We sell drone kits from a catalogue to college film courses, university labs and small video crews. They film indoors and close to people, and outdoors in dry weather. They need a guarded frame for a small FPV camera drone of the 3-inch cinewhoop kind. They fit their own motors, electronics, cameras and battery.

The picture must stay free of rotor shake; the motors turn at about 18,000 rev/min in a hover. Students must be able to reach the electronics quickly, connect a computer to the controller and transmitter without opening the frame, and find a lost drone by light and sound. This is a middle-priced product: cost matters, but crash repairs matter as well.

| Need | Target or limit |
|---|---|
| Volume | 5,000 a year |
| Size | 200 x 200 x 70 mm at most |
| Frame mass | 100 g at most |
| Propellers | 76.2 mm |
| Motors | 1404, four M2 on a 9 mm circle, 15 mm tall, 3 N thrust each |
| Controller | M2 on a 25.5 mm square |
| Transmitter | M2 on a 25.5 or 20 mm square, 13 mm tall |
| Flying camera | 20 mm wide, 23.3 mm high; M2 side screws 16 mm apart, 7 mm ahead of its back; tilt to 35° |
| Action camera | 50 g; tongue for a 5.4 mm gap, M2 cross bolt |
| Antennas | two with 2.8 mm sleeves, one T with 1.4 mm arms |
| Battery | 75 g, 15.2 V, XT30 plug, 15 mm straps; 5 A in a hover, 36 A in bursts |
| Knock of 50 N on guard or action camera mount | nothing breaks, no blade touches |
| Sideways skid on landing | 10 N |
| Strap pull; push on battery plug | 30 N each |
| Opening | 8 screws at most, one key |

---

**Where the height goes**

A 76.2 mm propeller needs a ring round it, and four rings set the plan size. With a bore of 80.4 mm the blade has 2.1 mm of air. The ring section is 4.5 mm wide, so a ring is 89.4 mm across. Rotors on a 90.5 mm square (128 mm diagonal) keep neighbouring rings just apart, and the frame comes to 179.9 mm square.

I hang the motors under a plate, as pushers, so that no arm lies in the downwash. A 15 mm motor then puts the plate 15.9 mm above the rings, with its underside at 31.5 mm. The obvious place for the electronics is on top of that plate. But they need about 24.5 mm, and the battery would then need a second deck some 27 mm higher, which adds weight and lifts the drone's heaviest item. So the electronics go below, in a bay between the rings. The transmitter stands on seats at 7 mm and reaches 20 mm. The controller hangs from the plate on four M2x12 studs that end at 20.8 mm. Both square patterns are turned 45°, because the room between four circles is a diamond. The battery gets the top of the plate.

**One guard or four**

Separate rings screwed under the motors would be cheap to replace. But a 50 N glancing knock on a rim, 44.7 mm from the motor's axis, twists the motor pad with 2.2 N m. A plate arm 5.4 mm wide and 2.5 mm thick has an in-plane section modulus of 2.5 x 5.4² / 6 = 12 mm³, so it would see 184 MPa and break. I join the rings, the bay and six feet in one piece instead, and knocks go round the arms.

At 5,000 a year this guard is injection moulded, in PA6 with 30% glass, since plain PA6 would let a knocked ring reach the blades. I want a mould without slides, so everything must open up or down: 1° of draft in general, and 3° on the edges of ports and notches where the mould's halves shut on each other. The LED groove, the towers and the thick stretches of ring are cored from below to keep the walls even. The narrowest foot is 1.4 mm thick and about 12.6 mm wide at its root. A 10 N skid acts at the ground, 10.2 mm lower, and gives 102 / (12.6 x 1.4² / 6) = 25 MPa, which nylon bears.

**Plate and supports**

The plate carries motors, battery, cameras and controller, so it has to be flat, thin and full of holes: routed sheet. I use phenolic laminate, 2.5 mm thick. It costs little, insulates beside open solder joints and lets radio through. Its price is stiffness, which I come back to in the check.

The plate's side tabs sink into two towers on the guard, each with a brass insert. Two milled 7075 struts hold the nose and two turned 6061 posts hold the tail. Moulded nylon pillars could replace the struts, but the same section in the guard's nylon would be some 12 times softer, just where the drone takes frontal knocks.

The straps pass under two 7075 bridges. Taken as a beam on its screws, 29 mm apart, a bridge sees 30 x 29 / 4 = 218 N mm, or about 118 MPa in its 1.7 mm bar. Nylon of that size would break; 7075 has a margin of about four. An EPDM pad, 2 mm thick, grips the pack and lifts it over the sunk stud heads.

**Keeping shake out of the picture**

A hover at 18,000 rev/min shakes at 300 Hz. The camera sits in a moulded PA6 carrier on four hollow silicone balls, buttoned through the plate above and the carrier below. I estimate 4.5 N/mm upright for the set. With 20 g moving, √(4500 / 0.020) / 2π = 75 Hz, a quarter of the disturbance. Bolting the camera to the canopy would save five pieces and pass the shake straight on.

A PA6 canopy shields the camera and carries the action camera's lugs. It is screwed to the plate, so the heavier camera doesn't load the soft mounts.

**Power and ports at the tail**

The battery plug, buzzer, USB-C socket and boot button share one FR4 board under the tail, with soft start and a fused 5 V supply for the LED strip. A crash can throw the pack off, and light and sound would go with it. So the board also has a 10 mm rechargeable button cell, on which buzzer and strip then take turns until the boot button is held down. The board hangs on four standoffs, so no solder joint carries a screw's pull. A 30 N push on the plug acts between supports 52.5 mm apart. The board is weakest at its neck between the tail posts, about 7.5 mm wide, where it sees some 65 MPa; FR4 takes several times that.

The transmitter's own ports open through two bay walls and are shut by silicone plugs, each with a finger tab. A moulded TPU holder on the tail grips the antennas. Its four shoulder screws seat on the plate, so soft TPU can't let them work loose.

The LED lead is one short bend inside the guard's rear window, away from the blades. The controller's lead plugs into the tail board from below while the guard is off.

**Building and opening it**

1. The guard gets its inserts, LED strip and port plugs.
2. The plate gets rivet nuts, studs, bridges and pad, then the carrier on its dampers, the canopy and the struts.
3. Antenna holder, standoffs, housing, soldered tail board and posts follow.
4. The upper frame drops onto the guard. The LED plug goes in from below, then two screws from above and four from below.

To open it, the user takes off the battery, pulls the LED plug and undoes those six screws. The buyer's leads from the transmitter to controller, camera and antennas need slack for this.

**Check against the brief**

- Size: met, 179.9 x 179.9 x 60.6 mm.
- Mass: likely missed. The pieces add up to about 96 g, without the tail board's small circuit parts, which are not in the model yet. The carbon plate called for below adds some 2 g, which makes about 98 g before its arms are stiffened; doubling their width, for one, would add 3 g more. To be weighed; whatever is over 100 g must come off before release.
- Fits of propeller, motors, controller, transmitter, antennas, straps and both cameras: met, apart from the tilt below. The flying camera has 20.2 mm between its cheeks, the tongue 5.4 mm and a strap 16.4 mm; the antennas have 2.8 mm sockets and 1.4 mm hooks. The bay takes a transmitter board up to 33.5 mm square with corners of R3.
- Thrust of 3 N: met for strength only. Over a free arm of 33 mm, 3 x 33 / (5.4 x 2.5² / 6) = 18 MPa. At 7 GPa the arm gives 0.7 mm, and with a 10 g motor it rings at about 100 Hz, which the rotors pass on every start. A direct 50 N hit on a motor would put 290 MPa in it and break it. I would not release this plate for flight: a flying one must be cut from carbon-epoxy sheet, at a higher price. At some 60 GPa these arms would ring at about √(60 / 7) x 100 = 290 Hz, beside the hover's 300 Hz, so they must be stiffened until they ring well above it. Carbon also conducts and blocks radio: bare solder joints near the plate must be covered, and the radio range is to be tested.
- Knock without blade contact: met by estimate. In plain dry PA6, 50 N would move a front ring 1.3 to 1.5 mm, but a rear ring 2.2 mm from behind, which closes the 2.1 mm gap. Damp, it would give more than twice as much, so the front rings could touch too. With 30% glass the guard is even damp about twice as stiff as plain PA6 dry, so the rear ring moves some 2.2 / 2 = 1.1 mm. The glass adds a fifth to the guard's mass, some 6 g, and makes it more brittle. Whether every ring stays whole is to be tested.
- Knock on the action camera mount: the lug holds, at about 5 MPa from the front and 50 x 9.6 / (10.6 x 3.3² / 6) = 25 MPa from the side. The thin canopy and the plate's nose under it are to be tested.
- Skid, strap and plug loads: met, as worked above. A pack wider than 36.6 mm would ride on the bridges.
- Tilt to 35°: missed. At rest the camera clears the canopy by about 0.8 mm at 30° but only just at 35°, and the soft mounts can use up more than that. The canopy's back must move rearward by the mounts' travel, still to be measured, at the cost of room for the pack. A camera 9 mm deep behind its screws reaches only 25°. Beyond about 25° a key no longer reaches the upper screws with the canopy on.
- Shake: to be tested with a real camera.
- Current: 5 A met, 36 A missed. The XT30 is rated at 15 A, and at some 30 A for seconds only. Either the controller must hold bursts to 30 A or the plug must become an XT60, which the client is still to be asked. Bursts are also to be tested for heat.
- Opening: met, six screws and one 1.5 mm key.
- Computer connection with the frame shut: met for a controller that brings its USB out on a lead, by the USB-C socket at the tail. The transmitter's own socket must lie behind the port in the bay wall, which is to be tried with each type.
- Finding a lost drone: light and sound are provided, with the pack or without it, but their reach is not shown. On the tail board's cell, buzzer and strip each take 30 mA at 5 V for a tenth of the time, 30 mW together. The full cell's 40 mAh at 3.7 V, less a fifth lost on the way, give 118 mWh and last about 4 hours. It must be filled before the first flight, which takes some 2 hours at 20 mA from the USB-C socket: a flight of 8 minutes adds under 3 mAh, enough for about a quarter of an hour. The strip then glows at a twentieth of its power; how far that shows, and how far the buzzer carries, is to be tested.
- Crash repairs: six screws free a broken guard, but the transmitter must move to the new one. A broken plate means rebuilding the whole upper frame; how long that takes is to be worked out.
- Filming close to people: the rings cover the blades from the side only. Above and below they are open, which the manual must warn of.
- Cost: not costed; moulds, pieces and the carbon plate must be priced before release.

Two bay walls have seven vents each, so the bay is not watertight.

I have yet to put the carbon plate with its stiffer arms and the deeper canopy into the model that follows. The plate holds up its release for safety, the canopy because its mould is cut only once.

design.py (build123d, millimetres) builds the pieces and their assembly, and ends with product, the parts list, where each made piece names the folder of its shop programs. Its other words: bodies: what moves as one, the first standing still; joins: how the copies of a body hold; joints: a tree, each at 0 in the pose drawn; after: joints that move first; holds_by: the pair that keeps a setting, or hand, or load; loose: taken away before the rest moves; flexible: thin and springy; springs: their two ends; cables: drawn only; order: each copy with the way it comes from, and how far; show: about six seconds of the product at work; comes_out: pulls right out; flexes: a piece that bends as the hinge; bends: pressed aside as the other moves; part_of: the larger machine; carries: the load of its use; yearly: how many are made in a year; spec: the ratings, loads, sizes and flows of such a product; tools: tool points with their payload. Part 1 of 2:

FILE: design.py
"""Frame kit of a 3-inch pusher cinewhoop, without the buyer's motors, propellers, controller, video system and battery.

x points to the aircraft's right and y forward, from midway between the motors; the feet stand on z = 0.
The large pieces keep that centre as their datum in plan, and have z = 0 on their own underside.
A corner of an outline is (u, v), or (u, v, radius). "Half" outlines are the right half, front to rear.
"""

import functools
import math

from build123d import *


# ---------------------------------------------------------------- layout
WHEELBASE = 128
ROTOR = WHEELBASE / 2 / math.sqrt(2)
QUADRANTS = [(1, 1), (-1, 1), (-1, -1), (1, -1)]
SIDES = (1, -1)
DRAFT, LEAD_IN = 1, 0.3
SHUT_OFF = 3  # the edges of ports, windows and notches lean so much where a mould's halves shut on each other
PLATE_Z, PLATE_T = 31.5, 2.5
DECK_Z = PLATE_Z + PLATE_T

# Standard faces
MOTOR_PCD = 9  # 1404 motor: four M2 on a 9 circle
STACK, SMALL_STACK = 25.5, 20  # controller and transmitter squares, turned 45 degrees; the bay takes 33.5 square with corners of R3
GROMMET_H = 5  # the controller's rubber grommets
PACK_VOLTS, PACK_AMPS = 15.2, 36  # four high-voltage lithium cells; the current at full thrust
CAMERA_W, CAMERA_SCREWS, CAMERA_TILT = 20, 16, 35  # 20 mm camera, 23.3 high, with two M2 a side 7 ahead of its back

# M2 fasteners
M2, M2_PITCH, M2_CLEAR, M2_TAP = 2, 0.4, 2.2, 1.6
HEAD_D, HEAD_H, HEAD_TOP_D, HEAD_RIM, KEY, KEY_DEEP = 3.8, 1.3, 2.3, 0.4, 1.5, 0.9
HEAD_ROOM, TAP_RUNOUT = 4.3, 1.2
SHOULDER_D, SHOULDER_L = 3, 2.5  # the four screws in the soft antenna holder seat on the plate by a shoulder
NUT_AF, NUT_H, LOCK_NUT_H, LOCK_RING_D = 4, 1.6, 2.2, 3.6
RIVET_D, RIVET_L, RIVET_FLANGE_D, RIVET_FLANGE_H = 3.2, 1.5, 4.4, 1.2
INSERT_D, INSERT_L = 3, 4

# Places of the screws and dampers, right side
TOWER_SCREW = (26.5, 0)
BRIDGE_X, BRIDGE_SCREW_Y = 20.5, 14.5
STRUT_X = 17.6
NOSE_SCREW, WELL_SCREW = (STRUT_X, 72), (17.8, 50.3)
DAMPERS = [(STRUT_X, 66.1), (16.4, 40.8)]
HORN_SCREW = (13.8, -17.8)
POST = (5.5, -62.2)
HOUSING_SCREW = (6.6, -70.3)
XT30_Y = -56.6

# ---------------------------------------------------------------- main plate
ARM_W, NOSE_Y, FORK_X, FORK_Y, FLANK_X = 5.4, 74.3, 14.2, 43, 23.8
ARM_EDGE = ARM_W / math.sqrt(2)
SINK, DAMPER_NECK = 1.2, 3
PAD_HALF = [(-7.3 + ARM_EDGE, -7.3, 2), (2.3, -7.5, 2), (3.1, -3.1, 2.5), (7.7, -1.7, 2.2)]  # from the motor's axis
PAD_TIP = (6.5, 6.5, 7)
TAB_HALF, TAB_TIP = [(FLANK_X, 6.9, 0.8), (29, 5.1, 2.4)], (29.5, 0, 18)
NOSE_HALF = [(0, FORK_Y), (10.4, FORK_Y, 1.5), (FORK_X, 45.8, 1.5), (FORK_X, NOSE_Y, 0.5), (19.6, NOSE_Y, 0.5), (21.6, 70, 6), (25.7, 53, 10), (23.2, 43, 10), (24.3, 35.6, 5.5), (30.9, 30.9 + ARM_EDGE, 5)]
TAIL_HALF = [(35.2, -35.2 - ARM_EDGE, 1.8), (10.3, -64, 1), (8.9, -72.8, 2.4), (4.9, -72.8, 1), (3, -70.6, 1), (0, -70.6)]
NOSE_WINDOW = [(3, 33, 2), (14, 33, 3), (17.2, 29.2, 2.2), (3, 19.2, 2)]
BRACE_WINDOW = [(13.4, -22.1, 2), (18.3, -18.3 - ARM_EDGE, 4), (31.3, -31.3 - ARM_EDGE, 1), (8.4, -58.9, 1.9), (5.5, -46.5, 36), (7.1, -31.5, 32)]
SPINE_WINDOWS = [
    [(0, -24, 5), (4.2, -22.9, 2), (7, -24.4, 1.3), (3.8, -32.1, 1.5), (0, -32.1)],
    [(0, -35.4), (3.1, -35.4, 1.3), (2.6, -40.9, 1.3), (0, -40.9)],
    [(0, -44.2), (2.7, -44.2, 1.3), (2.6, -50.4, 1.3), (0, -50.4)],
]
VENT_W, VENT_SLANT, VENT_R = 2.5, 1.2, 1
VENTS = [(2.5, -12.1, 5.7), (7.5, -4.3, 9.6), (12.5, 3.7, 13.4)]  # x, from y, to y; also in the pad

# ---------------------------------------------------------------- battery pad
PAD_T = 2
BATTERY_PAD_HALF = [(0, 15.6, 3), (8.6, 21.4, 3), (15.5, 17, 2), (15.5, 4.9, 2), (13.6, 2.7, 2), (13.6, -2.7, 2), (15.5, -4.9, 2), (15.5, -14.3, 2), (6.9, -20, 3), (0, -15.6, 3)]

# ---------------------------------------------------------------- guard
BORE_R, RING_R, WAIST_R = 40.2, 44.7, 82
RING_LO, RING_HI, LIP_R, EDGE_R = 10.2, 15.6, 2.4, 0.4
WALL, TOWER_WALL = 1.2, 1.4
FLARE_R, FLARE_Z = 42.7, 38  # the ducts lean back as they rise along the towers
GROOVE_W, GROOVE_TOP = 1.7, 11.8  # shallow LED groove under the rim
CORE_W, CORE_TOP, CORE_ARCS = 1.5, 14, {1: [(-56, -38), (132.5, 169)], -1: [(-138, -128), (38, 56)]}  # arcs cored under the front and rear right rings where they run into the webs
RAMP_TOP_X, RAMP_FOOT_X, RAMP_R, RAMP_END = 29.5, 36, 14, 51  # the tower's outer face
TOWER_IN, TOWER_LEAN, TOWER_W, TOWER_ROOT_R = 22.4, 3, 34, 1.5
TAB_PLAY = 0.2
TOWER_BOSS_D, TOWER_BOSS_Z = 6, 26.3
BAY_RIM, BAY_LO, BOWL_R, BOWL_LEAN = 18.2, 3.7, 6.8, 5
BOWL_INNER_R = 5
BOWL_END, BOWL_SIDE, BOWL_SLOPE, BOWL_END_R = 42.5, 31, 42, 10  # where the bowl leaves the rings, and how it runs down from there
BAY_NOSE, BAY_NOSE_W, BAY_BROW, BAY_SLOPE = 44.4, 6, 45.6, 33
KEEL_POCKET = [(0, 47.7), (2.9, 47.7, 0.8), (2.9, 45.7, 0.8), (0, 45.7)]
VTX_SEAT_Z, VTX_SEAT_W, VTX_SINK = 7, 6.6, 2
WEB_WINDOW = [(52.7, 2.4, 1.2), (62.5, 4.7, 40), (71.8, 10.4, 0.5), (75.7, 5.2, 13)]
WEB_EYE = [(72.7, 11, 0.4), (78.1, 15.9, 0.5), (76.9, 3.6, 0.5), (75.3, 7.6, 8)]
END_WINDOW = [(0, 76.1), (8, 76.1, 60), (14.6, 77, 0.6), (7.2, 68, 40), (3.1, 57.7, 1), (0, 57.7)]
WAIST_POCKET = [(0, 56.4), (2.8, 56.4, 0.5), (1.4, 49.2, 0.5), (0, 49.2)]
SIDE_FOOT, INNER_FOOT, FOOT_ANGLE = (3.9, 7.2), (3.3, 6.3), 33.5  # half widths at the floor and at the ring
FOOT_TOE_R, FOOT_ROOT_R = 1.5, 3.5
SOCKET_Y, SOCKET_W, SOCKET_L, SOCKET_TOP, SOCKET_FLOOR, SOCKET_PLAY = 81, 6.5, 6, 17, 13.7, 0.15
SEAT_T = 2  # plastic under the four lower screw heads
POST_BOSS_D, POST_BOSS_TOP, POST_Z = 5.6, 17, 16.5
GILL_W, GILL_PITCH, GILL_COUNT, GILL_TOP, GILL_END_R = 1.4, 3.1, 7, 9.4, 46.5
PORT_END_R, PORT_R = 44.4, 1.5  # a port runs down round the bowl to this radius from its rotor
USB_PORT = dict(turn=225, left=-7.8, right=14.6, top=15.7, ribs=3.1)  # across the diagonal to that rotor, at the rings' underside
CARD_PORT = dict(turn=45, left=-7.8, right=9.6, top=12.7, ribs=0)
PORT_LEDGE, PORT_SEAT, PORT_FRAME_W, PORT_FRAME_T = 1, 0.4, 1, 0.6  # the rebate's ledge, its seat's distance from the wall's inside, and the frame that backs it
PORT_SILL = 6.4  # the plug's heel lies on it
PLUG_RIBS, PLUG_RIB_W, PLUG_RIB_H, PLUG_RIB_TOP = 5, 1.3, 0.4, 11.6
PLUG_TIGHT, PLUG_LIP, PLUG_LIP_T = 0.1, 0.4, 0.8  # neck and lip are so much larger than the window
PULL_TAB, PULL_TAB_W = [(42.1, 6.1), (43.7, 4.7), (44.6, 3.7, 1), (47, 3, 0.3), (46.8, 2.2, 0.3), (44, 3, 2)], 6  # r and z of the tab under each plug
LEAD_NOTCH_W = 1.4  # it pinches the LED lead, which is 1.6 wide, against a pull
LED_D, LED_END_X = 2, 24

# ---------------------------------------------------------------- canopy, z from the plate's top
HOOD_WALL, FLANGE_T = 1.4, 1.8
HOOD_WALLS = {"face": 2.5, "back": 1, "gusset": 0.9, "haunch": 1.2}  # thick at the arch; thin at the ribbed back, where the tilted camera needs the room
HOOD_FACETS = {  # three points on each plane of the right side
    "face": [(0, 73.8, 1.8), (10, 73.8, 1.8), (0, 65.9, 19.1)],
    "toe": [(0, 74, 0), (10, 74, 0), (0, 73.9, 1.8)],
    "brow": [(0, 65.9, 19.1), (10, 65.9, 19.1), (0, 64.1, 19.9)],
    "roof": [(0, 64.1, 19.9), (10, 64.1, 19.9), (0, 47.7, 16)],
    "nape": [(0, 47.7, 16), (10, 47.7, 16), (0, 44, 11.6)],
    "back": [(0, 44, 11.6), (10, 44, 11.6), (0, 41.2, 0)],
    "shoulder": [(8.4, 47.7, 16), (21.5, 47.5, 4.2), (7.6, 65.9, 19.1)],
    "blade": [(8.4, 47.7, 16), (9.6, 44, 11.6), (17.2, 45.6, 7.6)],
    "haunch": [(21.6, 47.4, 0), (9.9, 41.2, 0), (12.8, 43.3, 7.5)],
    "gusset": [(9.9, 41.2, 0), (12.8, 43.3, 7.5), (9.6, 44, 11.6)],
    "heel": [(22.3, 49.8, 0), (20.6, 46.9, 0), (22.1, 49.8, 8)],
    "flank": [(22.3, 40, 0), (22.3, 70, 0), (22.1, 40, 8)],
}
HOOD_CENTRE = (0, 55, 5)
ARCH_HALF = [(0, 17.9), (5.6, 17.9), (11.1, 13.3), (12.7, 0), (12.7, -1), (0, -1)]  # x and z
LEG_IN, LEG_OUT, LEG_LEAN, RAIL_IN, RAIL_ROOT_R = 12.9, 15, 6.5, 19.8, 1.8
WINDOW_REAR, WINDOW_FRONT, WINDOW_KNEE = 53.9, 69.2, (62.7, 13.2)
FLANGE = [(13.5, 73.5), (LEG_OUT, 74), (19.4, 74, 0.5), (21.8, 69.6, 5), (23.2, 63.3, 0.3), (22.3, 62.3), (22.3, 52), (13.5, 52)]
SIDE_WINDOW = [(9.7, 61.5, 0.6), (13.7, 62.9), (LEG_OUT + 0.3, 62.9), (LEG_OUT + 0.3, 66.1), (RAIL_IN, 66.1), (RAIL_IN, WINDOW_REAR), (9.7, 56.3, 1)]
DAMPER_ROOM, WELL_BOSS_R = 5.8, 3.3
LUG_GAP, LUG_T, LUG_R, LUG_AT, LUG_SINK_D, LUG_SINK = 5.4, 3.3, 3.4, (52.9, 23.2), 4, 1
LUG_FRONT, LUG_REAR = (57.2, 17), (44.3, 11.7)
SADDLE = [(64.1, 19.9), (50.6, 15.4), (49.8, 17.5), (49.8, 30), (64.1, 30)]  # y and z
FIN_COUNT, FIN_PITCH, FIN_T = 9, 2.05, 1.05
FIN = [(44.4, 12), (41.7, 8.4), (39.8, 0.9), (41.9, 0.9)]  # y and z
SILL, SILL_T = [(0, 42), (10.1, 42), (9, 39.2), (0, 39.2)], 1

# ---------------------------------------------------------------- camera carrier, z from its underside
CARRIER_Z, CARRIER_T, CARRIER_BAR_H = 22.8, 3.9, 7
CHEEK_IN, CHEEK_T, CHEEK_DRAFT, PIVOT = CAMERA_W / 2 + 0.1, 2.3, 0.6, (60.2, 3)
PIVOT_SEAT_D, PIVOT_SEAT_T = 4, 2  # an M2x4 enters the camera by 2
CARRIER_HALF = [(0, 44.9), (CHEEK_IN, 44.9), (CHEEK_IN, 69.3), (19.4, 69.3), (21.2, 67.4), (21.2, 64.4), (19.4, 62.6), (19.4, 57, 3), (18, 50, 3), (18, 44.4), (20, 42.4), (20, 39.2), (18, 37.2), (0, 37.2)]
CHEEK = [(69.3, 0), (69.2, 5.6), (63, 21.6, 2.8), (56, 21.8, 16), (48.9, 18.8, 2.5), (48.3, CARRIER_BAR_H, 1), (43, CARRIER_BAR_H), (43, 0)]  # y and z; its front edge is raked clear of the canopy's leg
CARRIER_BAR = [(44.9, 0), (44.8, CARRIER_BAR_H), (41.6, CARRIER_BAR_H), (41.5, 0)]  # y and z
CARRIER_POCKETS = [[(-11.5, 43.3, 1), (11.5, 43.3, 1), (11.5, 38.8, 1), (-11.5, 38.8, 1)], [(12.2, 56, 1), (17.4, 56, 1), (16.4, 45, 1), (12.2, 45, 1)]]
CHIN_R, CHIN_OUT, CARRIER_SKIN = 3.8, 19.2, 1.7
BAR_NOTCH = (1.8, 1.1)  # width and height
BALL_D, BALL_H, BUTTON_D, BUTTON_TOP_D, BUTTON_H, DAMPER_BORE = 6.2, 4.8, 4.9, 3, 1.4, 1.6
HOLLOW_D, HOLLOW_H, HOLLOW_CONE, HOLLOW_R = 2.4, 2.4, 30, 1.2  # no wider than the bore can stretch when the ball is stripped off its core pin

# ---------------------------------------------------------------- struts, bridges and posts
STRUT_W, STRUT_BEVEL = 4, 0.6
STRUT_FRONT, STRUT_BACK, STRUT_KNEE_Z, STRUT_SEAT_Y, STRUT_SEAT_T = 82.7, 79.3, 18.6, 69.7, 3.9
STRUT_NOSE_Y, STRUT_THROAT_Y, STRUT_PLAY = 74.6, 73.4, 0.1
STRUT_RELIEF = 0.8  # the cutter's corner under the plate's tip
STRUT_TAP, POST_TAP = 5, 5  # depths of thread
BRIDGE_W, BRIDGE_FOOT_T, BRIDGE_BEVEL, BRIDGE_CORNER = 4.4, 1.9, 1, 0.7
BRIDGE_HALF = [(0, 6.1), (9.2, 6.1, 0.5), (11.1, BRIDGE_FOOT_T, 1.6), (17, BRIDGE_FOOT_T), (17, 0), (9.8, 0), (8.2, 4.4, 1.6), (0, 4.4)]  # y and z
POST_D, POST_CHAMFER, POST_KNURL = 3.5, 0.2, (2, 13)  # the knurl runs from and to so far below the top
STANDOFF_D, STANDOFF_CHAMFER = 3.2, 0.1  # four standoffs hang the tail board from the plate, two in the housing and two at its horns

# ---------------------------------------------------------------- tail
BOARD_Z, BOARD_T, TAIL_Y = 21.1, 1.6, -79.8
BOARD_TOP = BOARD_Z + BOARD_T
BOARD_HALF = [(0, -22.3), (4.2, -22.3, 1), (13.4, -14, 1.5), (18, -17.6, 1), (10.8, -26.5, 30), (6, -41, 30), (6.6, -52.5, 30), (9.2, -60.1, 0.8), (3.4, -60.1, 2), (3.4, -64.3, 2), (7.8, -64.3, 0.8), (9.3, -68, 3), (9.3, -73.1, 2.6), (5.2, -73.1, 0.6), (5.2, TAIL_Y, 1.2), (0, TAIL_Y)]
BOARD_PIN_HOLE, BOARD_PIN_D = (2.4, -30.4), 1  # the board lies on two pins for its test
WIRE_PAD, WIRE_PAD_SIZE, WIRE_PAD_TURN = (8.7, -22.7), (6, 4.2), 45  # under the horns, for the controller's power leads
STANDOFF_L = PLATE_Z - BOARD_TOP
HOUSING_H, HOUSING_WALL = STANDOFF_L - 0.1, 1  # the standoffs take the screws' pull
HOUSING_HALF = [(0, -66), (9.1, -66, 3), (9.1, -73, 2.5), (5.3, -73, 0.4), (5.3, TAIL_Y, 1.5), (0, TAIL_Y)]
HOUSING_ROOM = [(0, -67), (4.2, -67, 0.5), (4.2, TAIL_Y + HOUSING_WALL, 0.5), (0, TAIL_Y + HOUSING_WALL)]
SNOUT_Y, SNOUT_H, SCOOP_Y, SCOOP_DEEP = -73.6, 4.6, -72.8, 2.2
SCOOPS, SCOOP_WINDOW_W = [(-2.4, 2.4), (3.2, 4.2), (-4.2, -3.2)], 4.1  # from x, to x
XT30_SIZE, XT30_PITCH, XT30_PIN_D, XT30_TAIL_D, XT30_HOLE = (10.2, 5.2, 11), 5, 2, 1.6, 1.8
XT30_SHELL, XT30_CUP, XT30_BEVEL, XT30_PLAY = 0.5, 6, 1.3, 0.15
USB_SIZE, USB_SHELL, USB_CUP, USB_TONGUE, USB_PROUD = (8.94, 7.35, 3.2), 0.3, 6.2, (6.7, 4.4, 0.7), 0.6  # USB Type-C receptacle
SWITCH_SIZE, BUTTON_KNOB_D, BUTTON_PROUD, BUTTON_STEM, BUTTON_TRAVEL = (4.7, 2.3, 3.5), 1.8, 0.9, 0.6, 0.25
SWITCH_PLAY, SWITCH_RIVET, SWITCH_RIVET_D = 0.2, (1.9, 1.2), 0.4
BUZZER_SIZE, BUZZER_Y, BUZZER_EDGE_R = (8.6, 9, 7), -46.4, 2
FINDER_CELL_D, FINDER_CELL_H, FINDER_CELL_Y = 10, 5.4, -36.2  # button cell between the buzzer and the board's pin holes
# Two top-entry JST SH sockets hang under the board and are plugged straight from below
SH_PITCH, SH_T, SH_H, SH_WALL, SH_CUP, SH_KEY, SH_GRIP, SH_TIGHT = 1, 2.9, 4.25, 0.5, 3, 0.4, 2, 0.05
LED_POLES, LED_SOCKET_Y = 2, -68  # over the guard's rear window
CONTROLLER_POLES, CONTROLLER_SOCKET_Y = 6, -27.4  # over the bay's tail, behind controller and transmitter

# ---------------------------------------------------------------- antenna holder, z from the plate's top
HOLDER_T = SHOULDER_L + 0.2  # the screws' heads squeeze it to their shoulders' length
HOLDER_HALF = [(0, -60.2), (8, -60.2, 1), (10.5, -63.6, 1.5), (10.3, -68, 3), (8.5, -73, 1), (4.9, -73, 0.8), (3, -70.9, 0.8), (0, -70.9)]
HUMP, HUMP_W = [(-60.5, 1), (-60.5, HOLDER_T), (-65.8, 4.3, 2), (-69.9, 3.2, 0.6), (-69.9, 1)], 16  # y and z
HUMP_RIB = [(-61, 1), (-61, 3.2), (-65.8, 4.6, 2), (-69.6, 3.6, 0.6), (-69.6, 1)]  # y and z
HUMP_RIBS, HUMP_RIB_PITCH, HUMP_RIB_W = 5, 1.25, 0.65
TUBE_FOOT, TUBE_TOP, TUBE_D, TUBE_BORE = (8.1, -64.2, 0), (10.9, -67.8, 9.1), 5.2, 2.8
TUBE_SLIT = 0.8  # wide enough for a blade of the mould
BORE_DEEP = 8
TUBE_BLEND, TUBE_BLEND_Y = [(3, 1), (3, 4), (7, 4, 2.4), (9, 8.4), (9.6, 8.4), (9.6, 1)], (-64.6, -67.4)  # x and z; from y, to y
FAIRING = [(7.6, -60.4, 0), (10.2, -63.6, 0), (6.9, -63.6, 0), (7.7, -60.6, 4.2), (11.2, -65.2, 8.4), (9.2, -65, 8.6)]
WING_PLAN = [(9, -65.4), (11.5, -68.6), (8.3, -74), (8.3, -77.5), (6.6, -77.5), (6.6, -73)]
WING = [(-66, 0), (-66, 6), (-69.2, 7.8), (-72.6, 5.7), (-76.8, 5.4, 2), (-76.8, 1.8, 2), (-73, 0)]  # y and z
HOOK_AT, HOOK_D, HOOK_SLIT = (-74.6, 3.1), 1.4, 0.8


# ================================================================ sketch helpers
def outline(corners):
    """A face with these corners, each rounded by its radius."""
    points = [Vector(c[0], c[1]) for c in corners]
    arcs, ends = [], []
    for k, (p, corner) in enumerate(zip(points, corners)):
        back, on = (points[k - 1] - p).normalized(), (points[(k + 1) % len(points)] - p).normalized()
        half = math.radians(back.get_angle(on)) / 2
        r = corner[2] if len(corner) > 2 else 0
        a, b = (p + way * (r / math.tan(half)) for way in (back, on))
        arcs.append(Edge.make_three_point_arc(a, p + (back + on).normalized() * (r / math.sin(half) - r), b) if r else None)
        ends.append((a, b))
    edges = []
    for k, arc in enumerate(arcs):
        following = (k + 1) % len(arcs)
        a, b = ends[k][1], ends[following][0]
        assert (b - a).dot(points[following] - points[k]) > 0, f"the radii at {corners[k]} and {corners[following]} overlap"
        edges += [arc] * bool(arc) + [Edge.make_line(a, b)]
    face = Face(Wire(edges)).clean()
    return face if face.normal_at().Z > 0 else -face


def flipped(corners, u=1, v=1):
    """The same corners, mirrored where u or v is -1."""
    return [(u * c[0], v * c[1], *c[2:]) for c in corners]


def whole(half):
    """A right half and its mirror image as one outline."""
    return [c for c in half if c[0] or len(c) > 2] + flipped([c for c in half[::-1] if c[0]], -1)


def pair(*spots):
    """Places on the right side and their mirror images."""
    return [(side * x, y) for x, y in spots for side in SIDES]


def diamond(square):
    """The corners of a square hole pattern that is turned 45 degrees."""
    reach = square / math.sqrt(2)
    return [(reach, 0), (0, reach), (-reach, 0), (0, -reach)]


def spread(count, pitch):
    return [(k - (count - 1) / 2) * pitch for k in range(count)]


def lean(height, angle=DRAFT):
    return height * math.tan(math.radians(angle))


def grown(face, by):
    return Face(face.outer_wire().offset_2d(by, kind=Kind.INTERSECTION)) if by else face


def disc(d, at=(0, 0)):
    return Pos(*at) * Face(Wire.make_circle(d / 2))


def prism(face, z0, z1, draft=DRAFT):
    """A sketch at z0, drawn up or down to z1 and narrowing by the draft on its way; a negative draft widens it."""
    solid = Solid.extrude(Pos(0, 0, z0) * face, (0, 0, z1 - z0))
    walls = [f for f in solid.faces() if abs(f.normal_at().Z) < 0.5]
    return solid.draft(walls, Plane((0, 0, z0), z_dir=(0, 0, z1 - z0)), draft) if draft else solid


def across_x(corners, x0, x1):
    """A side profile (y, z), drawn from x0 to x1."""
    return Solid.extrude(Plane.YZ.offset(x0) * outline(corners), (x1 - x0, 0, 0))


def across_y(corners, y0, y1):
    """A front profile (x, z), drawn from y0 to y1."""
    return Solid.extrude(Plane.XZ.offset(-y0) * outline(corners), (0, y1 - y0, 0))


def turned(corners, at=(0, 0), start=0, arc=360):
    """A profile (r, z), revolved about the upright through a place."""
    return Pos(*at) * Rot(0, 0, start) * Solid.revolve(Plane.XZ * outline(corners), arc, Axis.Z)


def both(shape):
    return [shape, shape.mirror(Plane.YZ)]


# ================================================================ guard
WAIST_X = ROTOR + math.sqrt((RING_R + WAIST_R) ** 2 - ROTOR**2)  # centre of the hollow between two rings
HUBS = [((sx * ROTOR, sy * ROTOR), math.degrees(math.atan2(sy, sx))) for sx, sy in QUADRANTS]  # place and heading
RING_SKIN = (RING_R - BORE_R - GROOVE_W) / 2
LED_INSET, LED_Z = RING_SKIN + GROOVE_W / 2, GROOVE_TOP - LED_D / 2
GUARD_PORTS = (USB_PORT, CARD_PORT)


def guard_plan(inset=0.0):
    """Four rings and the four hollows that blend them."""
    hub, hollow = Vector(ROTOR, ROTOR), Vector(WAIST_X, 0)
    touch = hub + (hollow - hub).normalized() * (RING_R - inset)
    ring = Edge.make_three_point_arc(touch, hub + hub.normalized() * (RING_R - inset), (touch.Y, touch.X))
    waist = Edge.make_three_point_arc((touch.X, -touch.Y), (WAIST_X - WAIST_R - inset, 0), touch)
    return Face(Wire([edge.rotate(Axis.Z, turn) for turn in range(0, 360, 90) for edge in (waist, ring)]))


def ducts(wider=0.0):
    """The air round the rotors. It flares toward the top; below, it runs out under the bay, unless it is a wall wider."""
    r, top, far, under = BORE_R + wider, FLARE_R + wider, BORE_R + 3 * BOWL_R, BAY_LO - 0.1
    with BuildSketch(Plane.XZ) as section:
        with BuildLine():
            TangentArc((r, RING_LO), (top, FLARE_Z), tangent=(lean(1), 1))
            Polyline((top, FLARE_Z), (top, FLARE_Z + 1), (0, FLARE_Z + 1), (0, -1))
            if wider:
                Polyline((r, RING_LO), (r - lean(RING_LO + 1), -1), (0, -1))
            else:
                FilletPolyline((r, RING_LO), (r + lean(RING_LO - under, BOWL_LEAN), under), (far, under), radius=BOWL_R)
                Polyline((far, under), (far, -1), (0, -1))
        make_face()
    air = Solid.revolve(section.sketch.face(), 360, Axis.Z)
    return [Pos(*hub) * Rot(0, 0, turn) * air for hub, turn in HUBS]


def bay_lining(inset=0.0):
    """Profile (r, z) of a rotor's side of the bay's inner wall, which runs down into the floor."""
    r, floor, far = BORE_R + WALL + inset, BAY_LO + WALL + inset, BORE_R + 3 * BOWL_R
    return [(0, -1), (far, -1), (far, floor), (r + lean(BAY_RIM + 2 - floor, 1.5 * DRAFT), floor, BOWL_INNER_R - inset), (r, BAY_RIM + 2), (0, BAY_RIM + 2)]


def between_towers(z, radius=0.0, wider=0.0):
    """Front profile of the space between the towers, from a height up."""
    return whole([(0, z), (TOWER_IN + wider + lean(z, TOWER_LEAN), z, radius), (TOWER_IN + wider + lean(FLARE_Z + 1, TOWER_LEAN), FLARE_Z + 1), (0, FLARE_Z + 1)])


def bowl_profile(end, top, inset=0.0):
    """Side profile (y, z) of the bay's bowl, which slopes up to the rings at nose and tail."""
    slope, floor = math.radians(BOWL_SLOPE), BAY_LO + inset
    reach = lambda z: end - inset / math.sin(slope) + (z - RING_LO) / math.tan(slope)
    return whole([(0, floor), (reach(floor), floor, BOWL_END_R - inset), (reach(top), top), (0, top)])


@functools.cache
def bay_room(wider=0.0):
    """The transmitter's room"""
    top = BAY_RIM + 1
    plan = [(0, BAY_NOSE), (BAY_NOSE_W / 2, BAY_NOSE, BAY_NOSE_W / 2 - 0.4), (BAY_NOSE_W / 2 + 0.3, BAY_NOSE - 4), (ROTOR, BAY_NOSE - 4)]
    with BuildPart() as room:
        add(prism(grown(outline(whole(plan + flipped(plan[::-1], v=-1))), wider), top, 0))
        add(across_x(bowl_profile(BOWL_END, top + 1, WALL - wider), -ROTOR, ROTOR), mode=Mode.INTERSECT)
        add(across_y(between_towers(0, wider=wider), -ROTOR, ROTOR), mode=Mode.INTERSECT)
        for hub, turn in HUBS:
            add(turned(bay_lining(-wider), hub, turn), mode=Mode.SUBTRACT)
    return room.part


@functools.cache
def tower_hollows(wider=0.0):
    """Both towers, cored from below round their insert bosses"""
    wall = TOWER_WALL - wider
    ceiling, foot = PLATE_Z - wall, RING_HI - wall
    ramp_at = lambda z: RAMP_FOOT_X - wall + (RAMP_TOP_X - RAMP_FOOT_X) * (z - RING_HI) / (FLARE_Z - RING_HI)
    inner = TOWER_IN + wall
    with BuildPart() as hollow:
        add(across_y([(inner, 0), (inner + lean(ceiling, TOWER_LEAN), ceiling), (ramp_at(ceiling), ceiling), (ramp_at(foot), foot, RAMP_R + wall), (RAMP_END + wider, foot), (RAMP_END + wider + lean(foot), 0)], -TOWER_W / 2, TOWER_W / 2))
        add(ducts(wall), mode=Mode.SUBTRACT)
        add(prism(disc(TOWER_BOSS_D - 2 * wider, TOWER_SCREW), PLATE_Z, TOWER_BOSS_Z + wider), mode=Mode.SUBTRACT)
    return both(hollow.solid())


def socket_plan(side, width, length, corner):
    x, y = side * STRUT_X, SOCKET_Y
    half = [(0, length / 2), (width / 2 - corner, length / 2), (width / 2, length / 2 - corner), (width / 2, corner - length / 2), (width / 2 - corner, -length / 2), (0, -length / 2)]
    return Pos(x, y) * outline(whole(half))


@functools.cache
def guard_pockets(wider=0.0):
    """What is cored from under the rings: the LED groove, the keel and the thick arcs"""
    skin, top = RING_SKIN - wider, GROOVE_TOP + wider
    notch_y = WAIST_R - WAIST_X + LED_INSET
    with BuildPart() as groove:
        add(prism(guard_plan(skin), RING_LO, top))
        add(prism(guard_plan(RING_SKIN + GROOVE_W + wider - lean(top - RING_LO)), top, RING_LO), mode=Mode.SUBTRACT)
        add([prism(socket_plan(side, SOCKET_W - 0.4 - 2 * wider, 2 * SOCKET_L, 1), RING_HI, RING_LO - 1) for side in SIDES], mode=Mode.SUBTRACT)
        add(prism(outline([(sx * (LEAD_NOTCH_W / 2 + wider), notch_y + (RING_R - BORE_R) * (sy > 0)) for sx, sy in QUADRANTS]), RING_LO, top, SHUT_OFF))
    keels = [prism(grown(outline(flipped(whole(KEEL_POCKET), v=end)), wider), RING_LO, RING_HI - 0.6 + wider) for end in SIDES]
    near, far, slack = BORE_R + skin, BORE_R + RING_SKIN + CORE_W + wider, lean(CORE_TOP - RING_LO)
    channel = [(near, RING_LO), (far, RING_LO), (far - slack, CORE_TOP + wider), (near + slack, CORE_TOP + wider)]
    arcs = [turned(channel, (ROTOR, end * ROTOR), a - wider, b - a + 2 * wider) for end, spans in CORE_ARCS.items() for a, b in spans]
    channels = [arc.draft([f for f in arc.faces().filter_by(GeomType.PLANE) if abs(f.normal_at().Z) < 0.5], Plane.XY.offset(RING_LO), DRAFT) for arc in arcs]
    return [*groove.solids(), *keels, *(copy for right in channels for copy in both(right))]


def screw_wells(wider=0.0):
    """Room for the four lower screws' heads"""
    seats = (((STRUT_X, SOCKET_Y), SOCKET_FLOOR - SEAT_T), (POST, POST_Z - SEAT_T))
    return [prism(disc(HEAD_ROOM + 0.1 + 2 * wider, at), RING_LO - FOOT_ROOT_R, z + wider) for spot, z in seats for at in pair(spot)]


def foot(half_widths, radius):
    """A blade under a wall of that radius about the origin, on the +x side."""
    toe, root = half_widths
    thick = RING_SKIN
    blade = across_x(whole([(0, 0), (toe, 0, FOOT_TOE_R), (root, RING_LO, FOOT_ROOT_R), (root + 4, RING_LO + 0.6), (root + 4, RING_LO + 1), (0, RING_LO + 1)]), radius - 5, radius + 5)
    wall = turned([(radius + lean(RING_LO + 1, 0.6), -1), (radius + thick - lean(RING_LO + 1, 0.6), -1), (radius + thick, RING_LO), (radius, RING_LO)], start=-30, arc=60)
    return (blade & wall).solid()


def round_rotor(corners):
    """A profile (r, z) revolved about the rotor that lies along +x, on the side toward the bay."""
    return turned(corners, (WHEELBASE / 2, 0), 150, 60)


def port_way(port, bigger=0.0, sill=None):
    """A port's outline, grown all round, through the bay's wall along +x toward that port's rotor. Over a sill it runs on past the frame."""
    left, right, top, end = port["left"] - bigger, port["right"] + bigger, port["top"] + bigger, PORT_END_R + bigger
    below, above = lean(RING_LO, SHUT_OFF), lean(top - RING_LO, SHUT_OFF)
    corner, past = PORT_R + bigger, PORT_END_R + PORT_FRAME_W + LEAD_IN
    way = across_x([(left - below, 0), (right + below, 0), (right - above, top, corner), (left + above, top, corner)], 0, WHEELBASE / 2 - BORE_R + 5)
    inward = [(end + lean(BAY_LO - sill), sill), (past, sill), (past, BAY_RIM)] if sill else [(end - lean(BAY_RIM - BAY_LO), BAY_RIM)]
    return (way & round_rotor([(1, -1), (end + lean(BAY_LO + 1), -1), *inward, (1, BAY_RIM)])).solid()


def port_frame(port):
    """It thickens the wall behind the rebate, and the floor up to the sill."""
    with BuildPart() as frame:
        add(round_rotor(bay_lining(PORT_FRAME_T)))
        add(round_rotor([(BORE_R, 0), (BORE_R + BOWL_R, 0), (BORE_R + BOWL_R, PORT_SILL), (BORE_R, PORT_SILL)]))
        add(port_way(port, PORT_FRAME_W), mode=Mode.INTERSECT)
        add(round_rotor(bay_lining(-PORT_SEAT / 2)), mode=Mode.SUBTRACT)
    return frame.solid()


def port_opening(port):
    """The rebate that stops the plug's flange, and the window in its ledge."""
    return [(port_way(port) & round_rotor(bay_lining(-PORT_SEAT))).solid(), port_way(port, -PORT_LEDGE, PORT_SILL)]


def gills():
    """One wall's vents, along +x toward its rotor."""
    w, slack = GILL_W / 2, lean(GILL_TOP)
    return [across_x([(t - w - slack, 0), (t + w + slack, 0), (t + w, GILL_TOP, w - 0.1), (t - w, GILL_TOP, w - 0.1)], WHEELBASE / 2 - math.sqrt(GILL_END_R**2 - t**2), WHEELBASE / 2 - BORE_R + 3) for t in spread(GILL_COUNT, GILL_PITCH)]


def vtx_seat(width):
    """Plan of one seat, which spans a hole of both transmitter patterns."""
    near, far = diamond(SMALL_STACK)[0][0], diamond(STACK)[0][0]
    return Face(Wire([
        Edge.make_line((near, -width / 2), (far, -width / 2)), Edge.make_three_point_arc((far, -width / 2), (far + width / 2, 0), (far, width / 2)),
        Edge.make_line((far, width / 2), (near, width / 2)), Edge.make_three_point_arc((near, width / 2), (near - width / 2, 0), (near, -width / 2)),
    ]))


def vtx_sinks(wider=0.0):
    return [Rot(0, 0, turn) * prism(vtx_seat(HEAD_ROOM + 2 * wider), BAY_LO - 0.5, BAY_LO + VTX_SINK + wider) for turn in range(0, 360, 90)]


@functools.cache
def guard_body():
    """Rings, towers and bay as one solid sweep, with the rounded inlet lip."""
    low, nose = RING_LO + 1, BAY_BROW + (BAY_RIM - RING_HI) / lean(1, BAY_SLOPE)
    towers = [(0, FLARE_Z), (RAMP_TOP_X, FLARE_Z), (RAMP_FOOT_X, RING_HI, RAMP_R), (RAMP_END, RING_HI), (RAMP_END, low), (0, low)]
    spine = [(0, FLARE_Z), (nose - (FLARE_Z - RING_HI) / lean(1, BAY_SLOPE), FLARE_Z), (nose, RING_HI, 2 * LIP_R), (nose + 3, RING_HI), (nose + 3, low), (0, low)]
    with BuildPart() as body:
        add(prism(guard_plan(), RING_LO, RING_HI))
        fillet(body.faces().sort_by(Axis.Z)[-1].edges(), EDGE_R)
        add(across_y(whole(towers), -TOWER_W / 2, TOWER_W / 2) & across_x(whole(spine), -ROTOR * 2, ROTOR * 2))
        add(across_x(whole(spine), -TOWER_IN, TOWER_IN))
        add(across_x(bowl_profile(BOWL_END, RING_LO), -ROTOR, ROTOR) & across_y(whole([(0, BAY_LO - 1), (BOWL_SIDE - BOWL_R, BAY_LO - 1), (BOWL_SIDE, RING_LO + 0.5), (0, RING_LO + 0.5)]), -ROTOR, ROTOR))
        add(ducts(), mode=Mode.SUBTRACT)
        on_top = [e for e in body.edges() if min((e @ t).Z for t in (0, 0.5, 1)) > RING_HI - 0.01 and (e @ 0.5).Z < FLARE_Z - 0.01]
        fillet([e for e in on_top if all(math.hypot(abs((e @ t).X) - ROTOR, abs((e @ t).Y) - ROTOR) < FLARE_R + 0.01 for t in (0.1, 0.5, 0.9))], LIP_R)
        add(across_y(between_towers(BAY_RIM, TOWER_ROOT_R), -2 * ROTOR, 2 * ROTOR), mode=Mode.SUBTRACT)
        split(bisect_by=Plane.XY.offset(DECK_Z), keep=Keep.BOTTOM)
        fillet([e for e in body.edges().group_by(Axis.Z)[-1] if abs(e.center().X) > FLANK_X + 1], EDGE_R)
    return body.part

@functools.cache
def make_guard():
    strut = (STRUT_W + 2 * SOCKET_PLAY + 0.1, STRUT_FRONT - STRUT_BACK + 2 * SOCKET_PLAY + 0.1)
    with BuildPart() as guard:
        add(guard_body())

        # Webs between the rings
        webs = [flipped(WEB_WINDOW + flipped(WEB_WINDOW[::-1], v=-1), side) for side in SIDES]
        webs += [flipped(WEB_EYE, *q) for q in QUADRANTS] + [flipped(whole(END_WINDOW), v=end) for end in SIDES]
        add([prism(outline(web), RING_HI, RING_LO) for web in webs], mode=Mode.SUBTRACT)
        add([prism(outline(flipped(whole(WAIST_POCKET), v=end)), RING_HI + 1, RING_LO + WALL) for end in SIDES], mode=Mode.SUBTRACT)

        # Seats for the upper assembly: strut sockets, post bosses, and the plate's tabs in the towers
        add([prism(socket_plan(side, SOCKET_W, SOCKET_L, 1), RING_LO, SOCKET_TOP) for side in SIDES])
        add([prism(socket_plan(side, *strut, 0.1), SOCKET_TOP, SOCKET_FLOOR) for side in SIDES], mode=Mode.SUBTRACT)
        mouths = [e for e in guard.edges(Select.LAST) if abs(e.center().Z - SOCKET_TOP) < 0.01]
        chamfer(mouths, LEAD_IN)
        add([prism(disc(POST_BOSS_D, at), RING_LO, POST_BOSS_TOP) for at in pair(POST)])
        add([prism(disc(POST_D + 3 * SOCKET_PLAY, at), POST_BOSS_TOP, POST_Z, 5) for at in pair(POST)], mode=Mode.SUBTRACT)
        tab = [(TOWER_IN - 2, TOWER_W / 3), (FLANK_X, TOWER_W / 3), *TAB_HALF]
        pocket = grown(outline([*tab, TAB_TIP, *flipped(tab[::-1], v=-1)]), TAB_PLAY + lean(PLATE_T))
        add(both(prism(pocket, DECK_Z, PLATE_Z)), mode=Mode.SUBTRACT)
        add(both(prism(grown(pocket, LEAD_IN), DECK_Z + 0.1, DECK_Z - 2 * LEAD_IN, 30)), mode=Mode.SUBTRACT)

        # Transmitter bay
        add(bay_room(), mode=Mode.SUBTRACT)
        add([Rot(0, 0, turn) * prism(vtx_seat(VTX_SEAT_W), BAY_LO + 0.5, VTX_SEAT_Z) for turn in range(0, 360, 90)])
        add(vtx_sinks(), mode=Mode.SUBTRACT)
        add([Rot(0, 0, port["turn"]) * port_frame(port) for port in GUARD_PORTS])
        add([Rot(0, 0, port["turn"]) * cut for port in GUARD_PORTS for cut in port_opening(port)], mode=Mode.SUBTRACT)
        add([Rot(0, 0, port["turn"] + 90) * gill for port in GUARD_PORTS for gill in gills()], mode=Mode.SUBTRACT)

        # The insert bosses stand out of the towers' inner faces, so that their wall is whole all round
        add([prism(disc(TOWER_BOSS_D, at), PLATE_Z, RING_LO, -DRAFT) for at in pair(TOWER_SCREW)])

        # Cored from below, then the six feet
        add(tower_hollows(), mode=Mode.SUBTRACT)
        add(guard_pockets(), mode=Mode.SUBTRACT)
        add(both(Pos(WAIST_X, 0) * Rot(0, 0, 180) * foot(SIDE_FOOT, WAIST_R)))
        add([blade for end in SIDES for blade in both(Pos(ROTOR, end * ROTOR) * Rot(0, 0, 180 - end * FOOT_ANGLE) * foot(INNER_FOOT, BORE_R))])

        # Screw holes
        add(screw_wells(), mode=Mode.SUBTRACT)
        with Locations(*[(*at, VTX_SEAT_Z) for at in diamond(STACK) + diamond(SMALL_STACK)]):
            Hole(M2_CLEAR / 2, VTX_SEAT_Z - BAY_LO)
        with Locations(*[(*at, POST_Z) for at in pair(POST, (STRUT_X, SOCKET_Y))]):
            Hole(M2_CLEAR / 2, POST_Z - RING_LO)
        add([prism(disc(INSERT_D + lean(INSERT_L, 0.5), at), PLATE_Z, TOWER_BOSS_Z, 0.5) for at in pair(TOWER_SCREW)], mode=Mode.SUBTRACT)
        add([prism(disc(INSERT_D + 2 * LEAD_IN, at), PLATE_Z, PLATE_Z - 2 * LEAD_IN, 45) for at in pair(TOWER_SCREW)], mode=Mode.SUBTRACT)
    return guard.part


def make_plug(port):
    """A silicone plug, flush with the duct. Its flange stops in the rebate, its lip snaps behind the ledge, and the tab under it peels it out."""
    def skin(proud):
        r, floor = BORE_R - proud, BAY_LO - 0.1 - proud
        return [(r + lean(RING_LO - BAY_LO, BOWL_LEAN), floor, BOWL_R), (r, RING_LO), (r + 0.4, BAY_RIM), (r + 2 * BOWL_R, BAY_RIM), (r + 2 * BOWL_R, floor)]

    w, middle = PLUG_RIB_W / 2, port["ribs"]
    with BuildPart() as ribs:
        for t in spread(PLUG_RIBS, GILL_PITCH):
            t += middle
            add(across_x([(t - w, 0), (t + w, 0), (t + w, PLUG_RIB_TOP, w - 0.1), (t - w, PLUG_RIB_TOP, w - 0.1)], 0, WHEELBASE / 2))
        add(round_rotor(skin(PLUG_RIB_H)), mode=Mode.INTERSECT)
        add(port_way(port, -PORT_LEDGE - LEAD_IN), mode=Mode.INTERSECT)
    with BuildPart() as flange:
        add(port_way(port, -0.05))
        add(round_rotor(bay_lining(-PORT_SEAT)), mode=Mode.INTERSECT)
    with BuildPart() as lip:
        add(port_way(port, PLUG_LIP - PORT_LEDGE))
        add(round_rotor(bay_lining(PORT_FRAME_T + PLUG_LIP_T)), mode=Mode.INTERSECT)
        add(round_rotor(bay_lining(PORT_FRAME_T)), mode=Mode.SUBTRACT)
    with BuildPart() as plug:
        add(port_way(port, PLUG_TIGHT - PORT_LEDGE, PORT_SILL - PLUG_TIGHT))
        add(round_rotor(bay_lining(PORT_FRAME_T + PLUG_LIP_T + 2 * LEAD_IN)), mode=Mode.INTERSECT)  # the neck runs on past the lip, and leads it in
        add([flange.solid(), lip.solid()])
        add(round_rotor(skin(0)), mode=Mode.INTERSECT)
        add(ribs.solids())
        add(round_rotor(PULL_TAB) & across_y([(0, 0), (ROTOR, 0), (ROTOR, RING_LO), (0, RING_LO)], middle - PULL_TAB_W / 2, middle + PULL_TAB_W / 2))
    return plug.part


def make_usb_plug():
    return make_plug(USB_PORT)


def make_card_plug():
    return make_plug(CARD_PORT)


def make_led_strip():
    """A round silicone strip that is thumbed into the groove, from one strut socket round the tail to the other. It stands proud and shines down"""
    with BuildPart() as strip:
        for arc in guard_plan(LED_INSET).edges():
            sweep(Plane(arc @ 0, x_dir=(0, 0, 1), z_dir=arc % 0) * disc(LED_D), arc)
        with Locations((0, 2 * ROTOR)):
            Box(2 * LED_END_X, ROTOR, 2 * LED_D, mode=Mode.SUBTRACT)
    return strip.part


# ================================================================ main plate and battery pad
def plate_outline():
    def pad(end):
        corners = PAD_HALF + [PAD_TIP] + [(c[1], c[0], c[2]) for c in PAD_HALF[::-1]]
        return [(ROTOR + dx, end * (ROTOR + dy), r) for dx, dy, r in corners]

    armpit = (FLANK_X, FLANK_X - ARM_EDGE, 3)
    flank = [armpit, *TAB_HALF, TAB_TIP, *flipped(TAB_HALF[::-1], v=-1), *flipped([armpit], v=-1)]
    return outline(whole(NOSE_HALF + pad(1)[::-1] + flank + pad(-1) + TAIL_HALF))


def xt30_plan(bigger=0.0):
    """The keyed outline of an XT30 plug."""
    w, d, r = XT30_SIZE[0] / 2 + bigger, XT30_SIZE[1] / 2 + bigger, 0.8 + bigger
    return outline([(-w, -d, r), (w - XT30_BEVEL, -d, r), (w, XT30_BEVEL - d, r), (w, d - XT30_BEVEL, r), (w - XT30_BEVEL, d, r), (-w, d, r)])


def vent_slots():
    w = VENT_W / 2
    slots = [[(x - w, y0, VENT_R), (x + w, y0 + VENT_SLANT, VENT_R), (x + w, y1, VENT_R), (x - w, y1 - VENT_SLANT, VENT_R)] for x, y0, y1 in VENTS]
    return [outline(flipped(slot, side)) for slot in slots for side in SIDES]


def plate_windows():
    mirrored = [outline(flipped(window, side)) for window in (NOSE_WINDOW, BRACE_WINDOW) for side in SIDES]
    return mirrored + [outline(whole(window)) for window in SPINE_WINDOWS] + vent_slots() + [Pos(0, XT30_Y) * xt30_plan(XT30_PLAY)]


MOTOR_HOLES = [(sx * ROTOR + dx, sy * ROTOR + dy) for sx, sy in QUADRANTS for dx, dy in diamond(MOTOR_PCD / math.sqrt(2))]
BRIDGE_SCREWS = [(sx * BRIDGE_X, sy * BRIDGE_SCREW_Y) for sx, sy in QUADRANTS]
STACK_SCREWS = diamond(STACK)  # studs for the controller, which hangs between two nuts on each
BOARD_SCREWS = pair(HORN_SCREW, HOUSING_SCREW)
RIVET_NUTS = BRIDGE_SCREWS + pair(WELL_SCREW)
SUNK_SCREWS = STACK_SCREWS + pair(HORN_SCREW, TOWER_SCREW)
PLATE_HOLES = {M2_CLEAR: MOTOR_HOLES + SUNK_SCREWS + pair(NOSE_SCREW, POST, HOUSING_SCREW), DAMPER_NECK: pair(*DAMPERS), RIVET_D: RIVET_NUTS}


def make_main_plate():
    with BuildPart() as plate:
        extrude(plate_outline(), PLATE_T)
        extrude(plate_windows(), PLATE_T, mode=Mode.SUBTRACT)
        for d, spots in PLATE_HOLES.items():
            with Locations(*[(*at, PLATE_T) for at in spots]):
                Hole(d / 2)
        with Locations(*[(*at, PLATE_T) for at in SUNK_SCREWS]):
            Hole(HEAD_ROOM / 2, SINK)
    return plate.part


def make_battery_pad():
    with BuildPart() as pad:
        extrude(outline(whole(BATTERY_PAD_HALF)), PAD_T)
        extrude(vent_slots(), PAD_T, mode=Mode.SUBTRACT)
    return pad.part


# ================================================================ canopy
def hood(facets, insets, floor):
    """The solid inside the facets and their mirror images, each moved in by its inset."""
    centre = Vector(HOOD_CENTRE)
    with BuildPart() as solid:
        with Locations((0, centre.Y, floor)):
            Box(4 * FLANK_X, 4 * FLANK_X, 2 * FLANK_X, align=(Align.CENTER, Align.CENTER, Align.MIN))
        for name, points in facets.items():
            for side in SIDES:
                a, b, c = (Vector(side * x, y, z) for x, y, z in points)
                out = (b - a).cross(c - a).normalized()
                out *= math.copysign(1, out.dot(a - centre))
                if side > 0 or abs(out.X) > 1e-6:
                    split(bisect_by=Plane(a - out * insets(name), z_dir=out), keep=Keep.BOTTOM)
    return solid.part


def lug_profile():
    """The lug's side: a round head, with a tangent down to the roof at front and rear."""
    centre = Vector(LUG_AT)
    touches = []
    for start, way in ((Vector(LUG_FRONT), 1), (Vector(LUG_REAR), -1)):
        reach = start - centre
        touches.append(centre + reach.normalized().rotate(Axis.Z, way * math.degrees(math.acos(LUG_R / reach.length))) * LUG_R)
    low = [touches[1], Vector(LUG_REAR), Vector(LUG_FRONT[0], LUG_REAR[1]), Vector(LUG_FRONT), touches[0]]
    return Face(Wire([Edge.make_three_point_arc(touches[0], centre + Vector(0, LUG_R), touches[1]), *(Edge.make_line(a, b) for a, b in zip(low, low[1:]))]))


def tapered(x0, x1, z0, height=30, angle=DRAFT):
    """A slab from x0 to x1 at z0, which narrows upward; it drafts what is drawn across x."""
    slack = min(lean(height, angle), (x1 - x0) / 2 - 0.05)
    return across_y([(x0, z0), (x1, z0), (x1 - slack, z0 + slack / lean(1, angle)), (x0 + slack, z0 + slack / lean(1, angle))], -2 * ROTOR, 2 * ROTOR)


@functools.cache
def canopy_skin():
    """The canopy as the cavity forms it: solid, with lugs, fins and screw wells."""
    high = 2 * LUG_AT[1]
    with BuildPart() as lug:
        extrude(Plane.YZ * lug_profile(), 2 * LUG_GAP, dir=(1, 0, 0))
        add(tapered(LUG_GAP / 2 - 0.1, LUG_GAP / 2 + LUG_T + 0.1, LUG_REAR[1] - 1, angle=0.6), mode=Mode.INTERSECT)
    with BuildPart() as fin:
        add(across_x(FIN, -FIN_T, FIN_T))
        add(tapered(-FIN_T / 2 - 0.08, FIN_T / 2 + 0.08, 0, angle=0.6), mode=Mode.INTERSECT)
    with BuildPart() as beside_leg:
        add(across_y([(LEG_OUT, FLANGE_T), (2 * FLANK_X, FLANGE_T), (2 * FLANK_X, high), (LEG_OUT - lean(high - FLANGE_T, LEG_LEAN), high)], WINDOW_REAR - 2, 2 * ROTOR))
        add(prism(outline([(9, WINDOW_REAR + 3.8), (RAIL_IN, WINDOW_REAR + 0.9), (2 * FLANK_X, WINDOW_REAR - 0.3), (2 * FLANK_X, 2 * ROTOR), (9, 2 * ROTOR)]), 0, high, -SHUT_OFF), mode=Mode.INTERSECT)
        add(across_x([(WINDOW_REAR, 0), (WINDOW_REAR + 2 * RAIL_ROOT_R, 0), (WINDOW_REAR + 2 * RAIL_ROOT_R, FLANGE_T - 0.1), (WINDOW_REAR + 0.5, FLANGE_T, RAIL_ROOT_R), (WINDOW_REAR, FLANGE_T + 2 * RAIL_ROOT_R)], LEG_IN, 2 * FLANK_X + 1), mode=Mode.SUBTRACT)
    with BuildPart() as skin:
        add(hood(HOOD_FACETS, lambda name: 0, 0))
        add(both(beside_leg.solid()), mode=Mode.SUBTRACT)
        add(both(across_y([(LEG_OUT - 1, -1), (2 * FLANK_X, -1), (2 * FLANK_X, FLANGE_T), (LEG_OUT - 1, FLANGE_T)], WINDOW_KNEE[0], 2 * ROTOR)), mode=Mode.SUBTRACT)
        add(both(prism(outline(FLANGE), 0, FLANGE_T, 2 * DRAFT)))
        add(across_x(SADDLE, -LUG_GAP / 2 - 0.3, LUG_GAP / 2 + 0.3), mode=Mode.SUBTRACT)
        add(both(lug.solid()))
        add(prism(outline(whole(SILL)), 0, SILL_T, 3 * DRAFT))
        add([Pos(x, 0) * fin.solid() for x in spread(FIN_COUNT, FIN_PITCH)])
        add([prism(disc(HEAD_ROOM + 2 * lean(8), at), FLANGE_T + 10, FLANGE_T) for at in pair(WELL_SCREW)], mode=Mode.SUBTRACT)
    return skin.part


@functools.cache
def canopy_room():
    """What the core takes out of the skin: the camera's room, the arch, the windows and the screw holes."""
    high = HOOD_FACETS["roof"][0][2]
    facets = {**HOOD_FACETS, "saddle": [(0, *SADDLE[0]), (10, *SADDLE[0]), (0, *SADDLE[1])]}
    boss_x, boss_y, reach = WELL_SCREW[0] - WELL_BOSS_R, WELL_SCREW[1] + WELL_BOSS_R, RAIL_IN - 1  # round, so that a ball-ended key passes it to the camera's slot screw
    plan = [(0, 2 * ROTOR), (LEG_IN, 2 * ROTOR), (LEG_IN, WINDOW_REAR + 4), (reach, WINDOW_REAR + 4), (reach, boss_y), (boss_x, boss_y, WELL_BOSS_R), (boss_x, ROTOR / 2), (0, ROTOR / 2)]
    knee_y, knee_z = WINDOW_KNEE
    with BuildPart() as room:
        add(hood(facets, lambda name: HOOD_WALLS.get(name, HOOD_WALL), -1))
        add(prism(outline(whole(plan)), -1, high, 0.6), mode=Mode.INTERSECT)
        add(across_y(whole(ARCH_HALF), knee_y + 0.8, 2 * ROTOR))
        add(both(prism(outline(SIDE_WINDOW), -1, high, 0.6)))
        add(both(across_x([(knee_y - 1, -1), (WINDOW_FRONT, -1), (knee_y, knee_z), (knee_y - 1, knee_z)], LEG_IN - 1, LEG_OUT + 1)))
        add([prism(disc(DAMPER_ROOM, at), -1, FLANGE_T + 0.5, 2 * DRAFT) for at in pair(DAMPERS[0])])
    return [room.solid(), *(prism(disc(M2_CLEAR, at), -1, FLANGE_T, 0) for at in pair(NOSE_SCREW, WELL_SCREW))]


def lug_bores(length=LUG_T):
    """The action camera's cross hole with its counterbores; each is formed by a slide."""
    outer = LUG_GAP / 2 + LUG_T - LUG_SINK
    steps = [(0, LUG_GAP / 2 - 0.5), (M2 / 2, LUG_GAP / 2 - 0.5), (M2 / 2 + 0.03, outer), (LUG_SINK_D / 2, outer), (LUG_SINK_D / 2 + lean(length), outer + length), (0, outer + length)]
    return both(Pos(0, *LUG_AT) * Rot(0, 90, 0) * turned(steps))


def make_canopy():
    with BuildPart() as canopy:
        add(canopy_skin())
        add(canopy_room(), mode=Mode.SUBTRACT)
        add(lug_bores(), mode=Mode.SUBTRACT)
    return canopy.part


# ================================================================ camera suspension
def camera_holes():
    """Pivot hole with its spot face, and tilt slot, through the right cheek; the camera brings its own four screws."""
    with BuildSketch(Plane.YZ.offset(CHEEK_IN - 0.5)) as holes:
        with Locations(PIVOT):
            Circle(M2_CLEAR / 2)
        SlotArc(Edge.make_circle(CAMERA_SCREWS, Plane(PIVOT), 90, 90 + CAMERA_TILT), M2_CLEAR)
    spot = Solid.extrude(Plane.YZ.offset(CHEEK_IN + PIVOT_SEAT_T) * disc(PIVOT_SEAT_D, PIVOT), (1, 0, 0))
    return [*(Solid.extrude(face, (CHEEK_T + 1, 0, 0)) for face in holes.sketch.faces()), spot]


def carrier_pockets():
    """What is cored from below: room for the dampers' buttons, the bar's notch, and pockets that keep the walls even."""
    pockets = [CARRIER_POCKETS[0], CARRIER_POCKETS[1], flipped(CARRIER_POCKETS[1], -1)]
    buttons = [prism(disc(BUTTON_D + 0.4, at), 0, CARRIER_T - PLATE_T) for at in pair(*DAMPERS)]
    notch = prism(outline([(sx * BAR_NOTCH[0] / 2, CARRIER_BAR[0][0] - 1 + sy * 1.2) for sx, sy in QUADRANTS]), 0, BAR_NOTCH[1])
    return [*(prism(outline(pocket), 0, CARRIER_T - CARRIER_SKIN) for pocket in pockets), *buttons, notch]
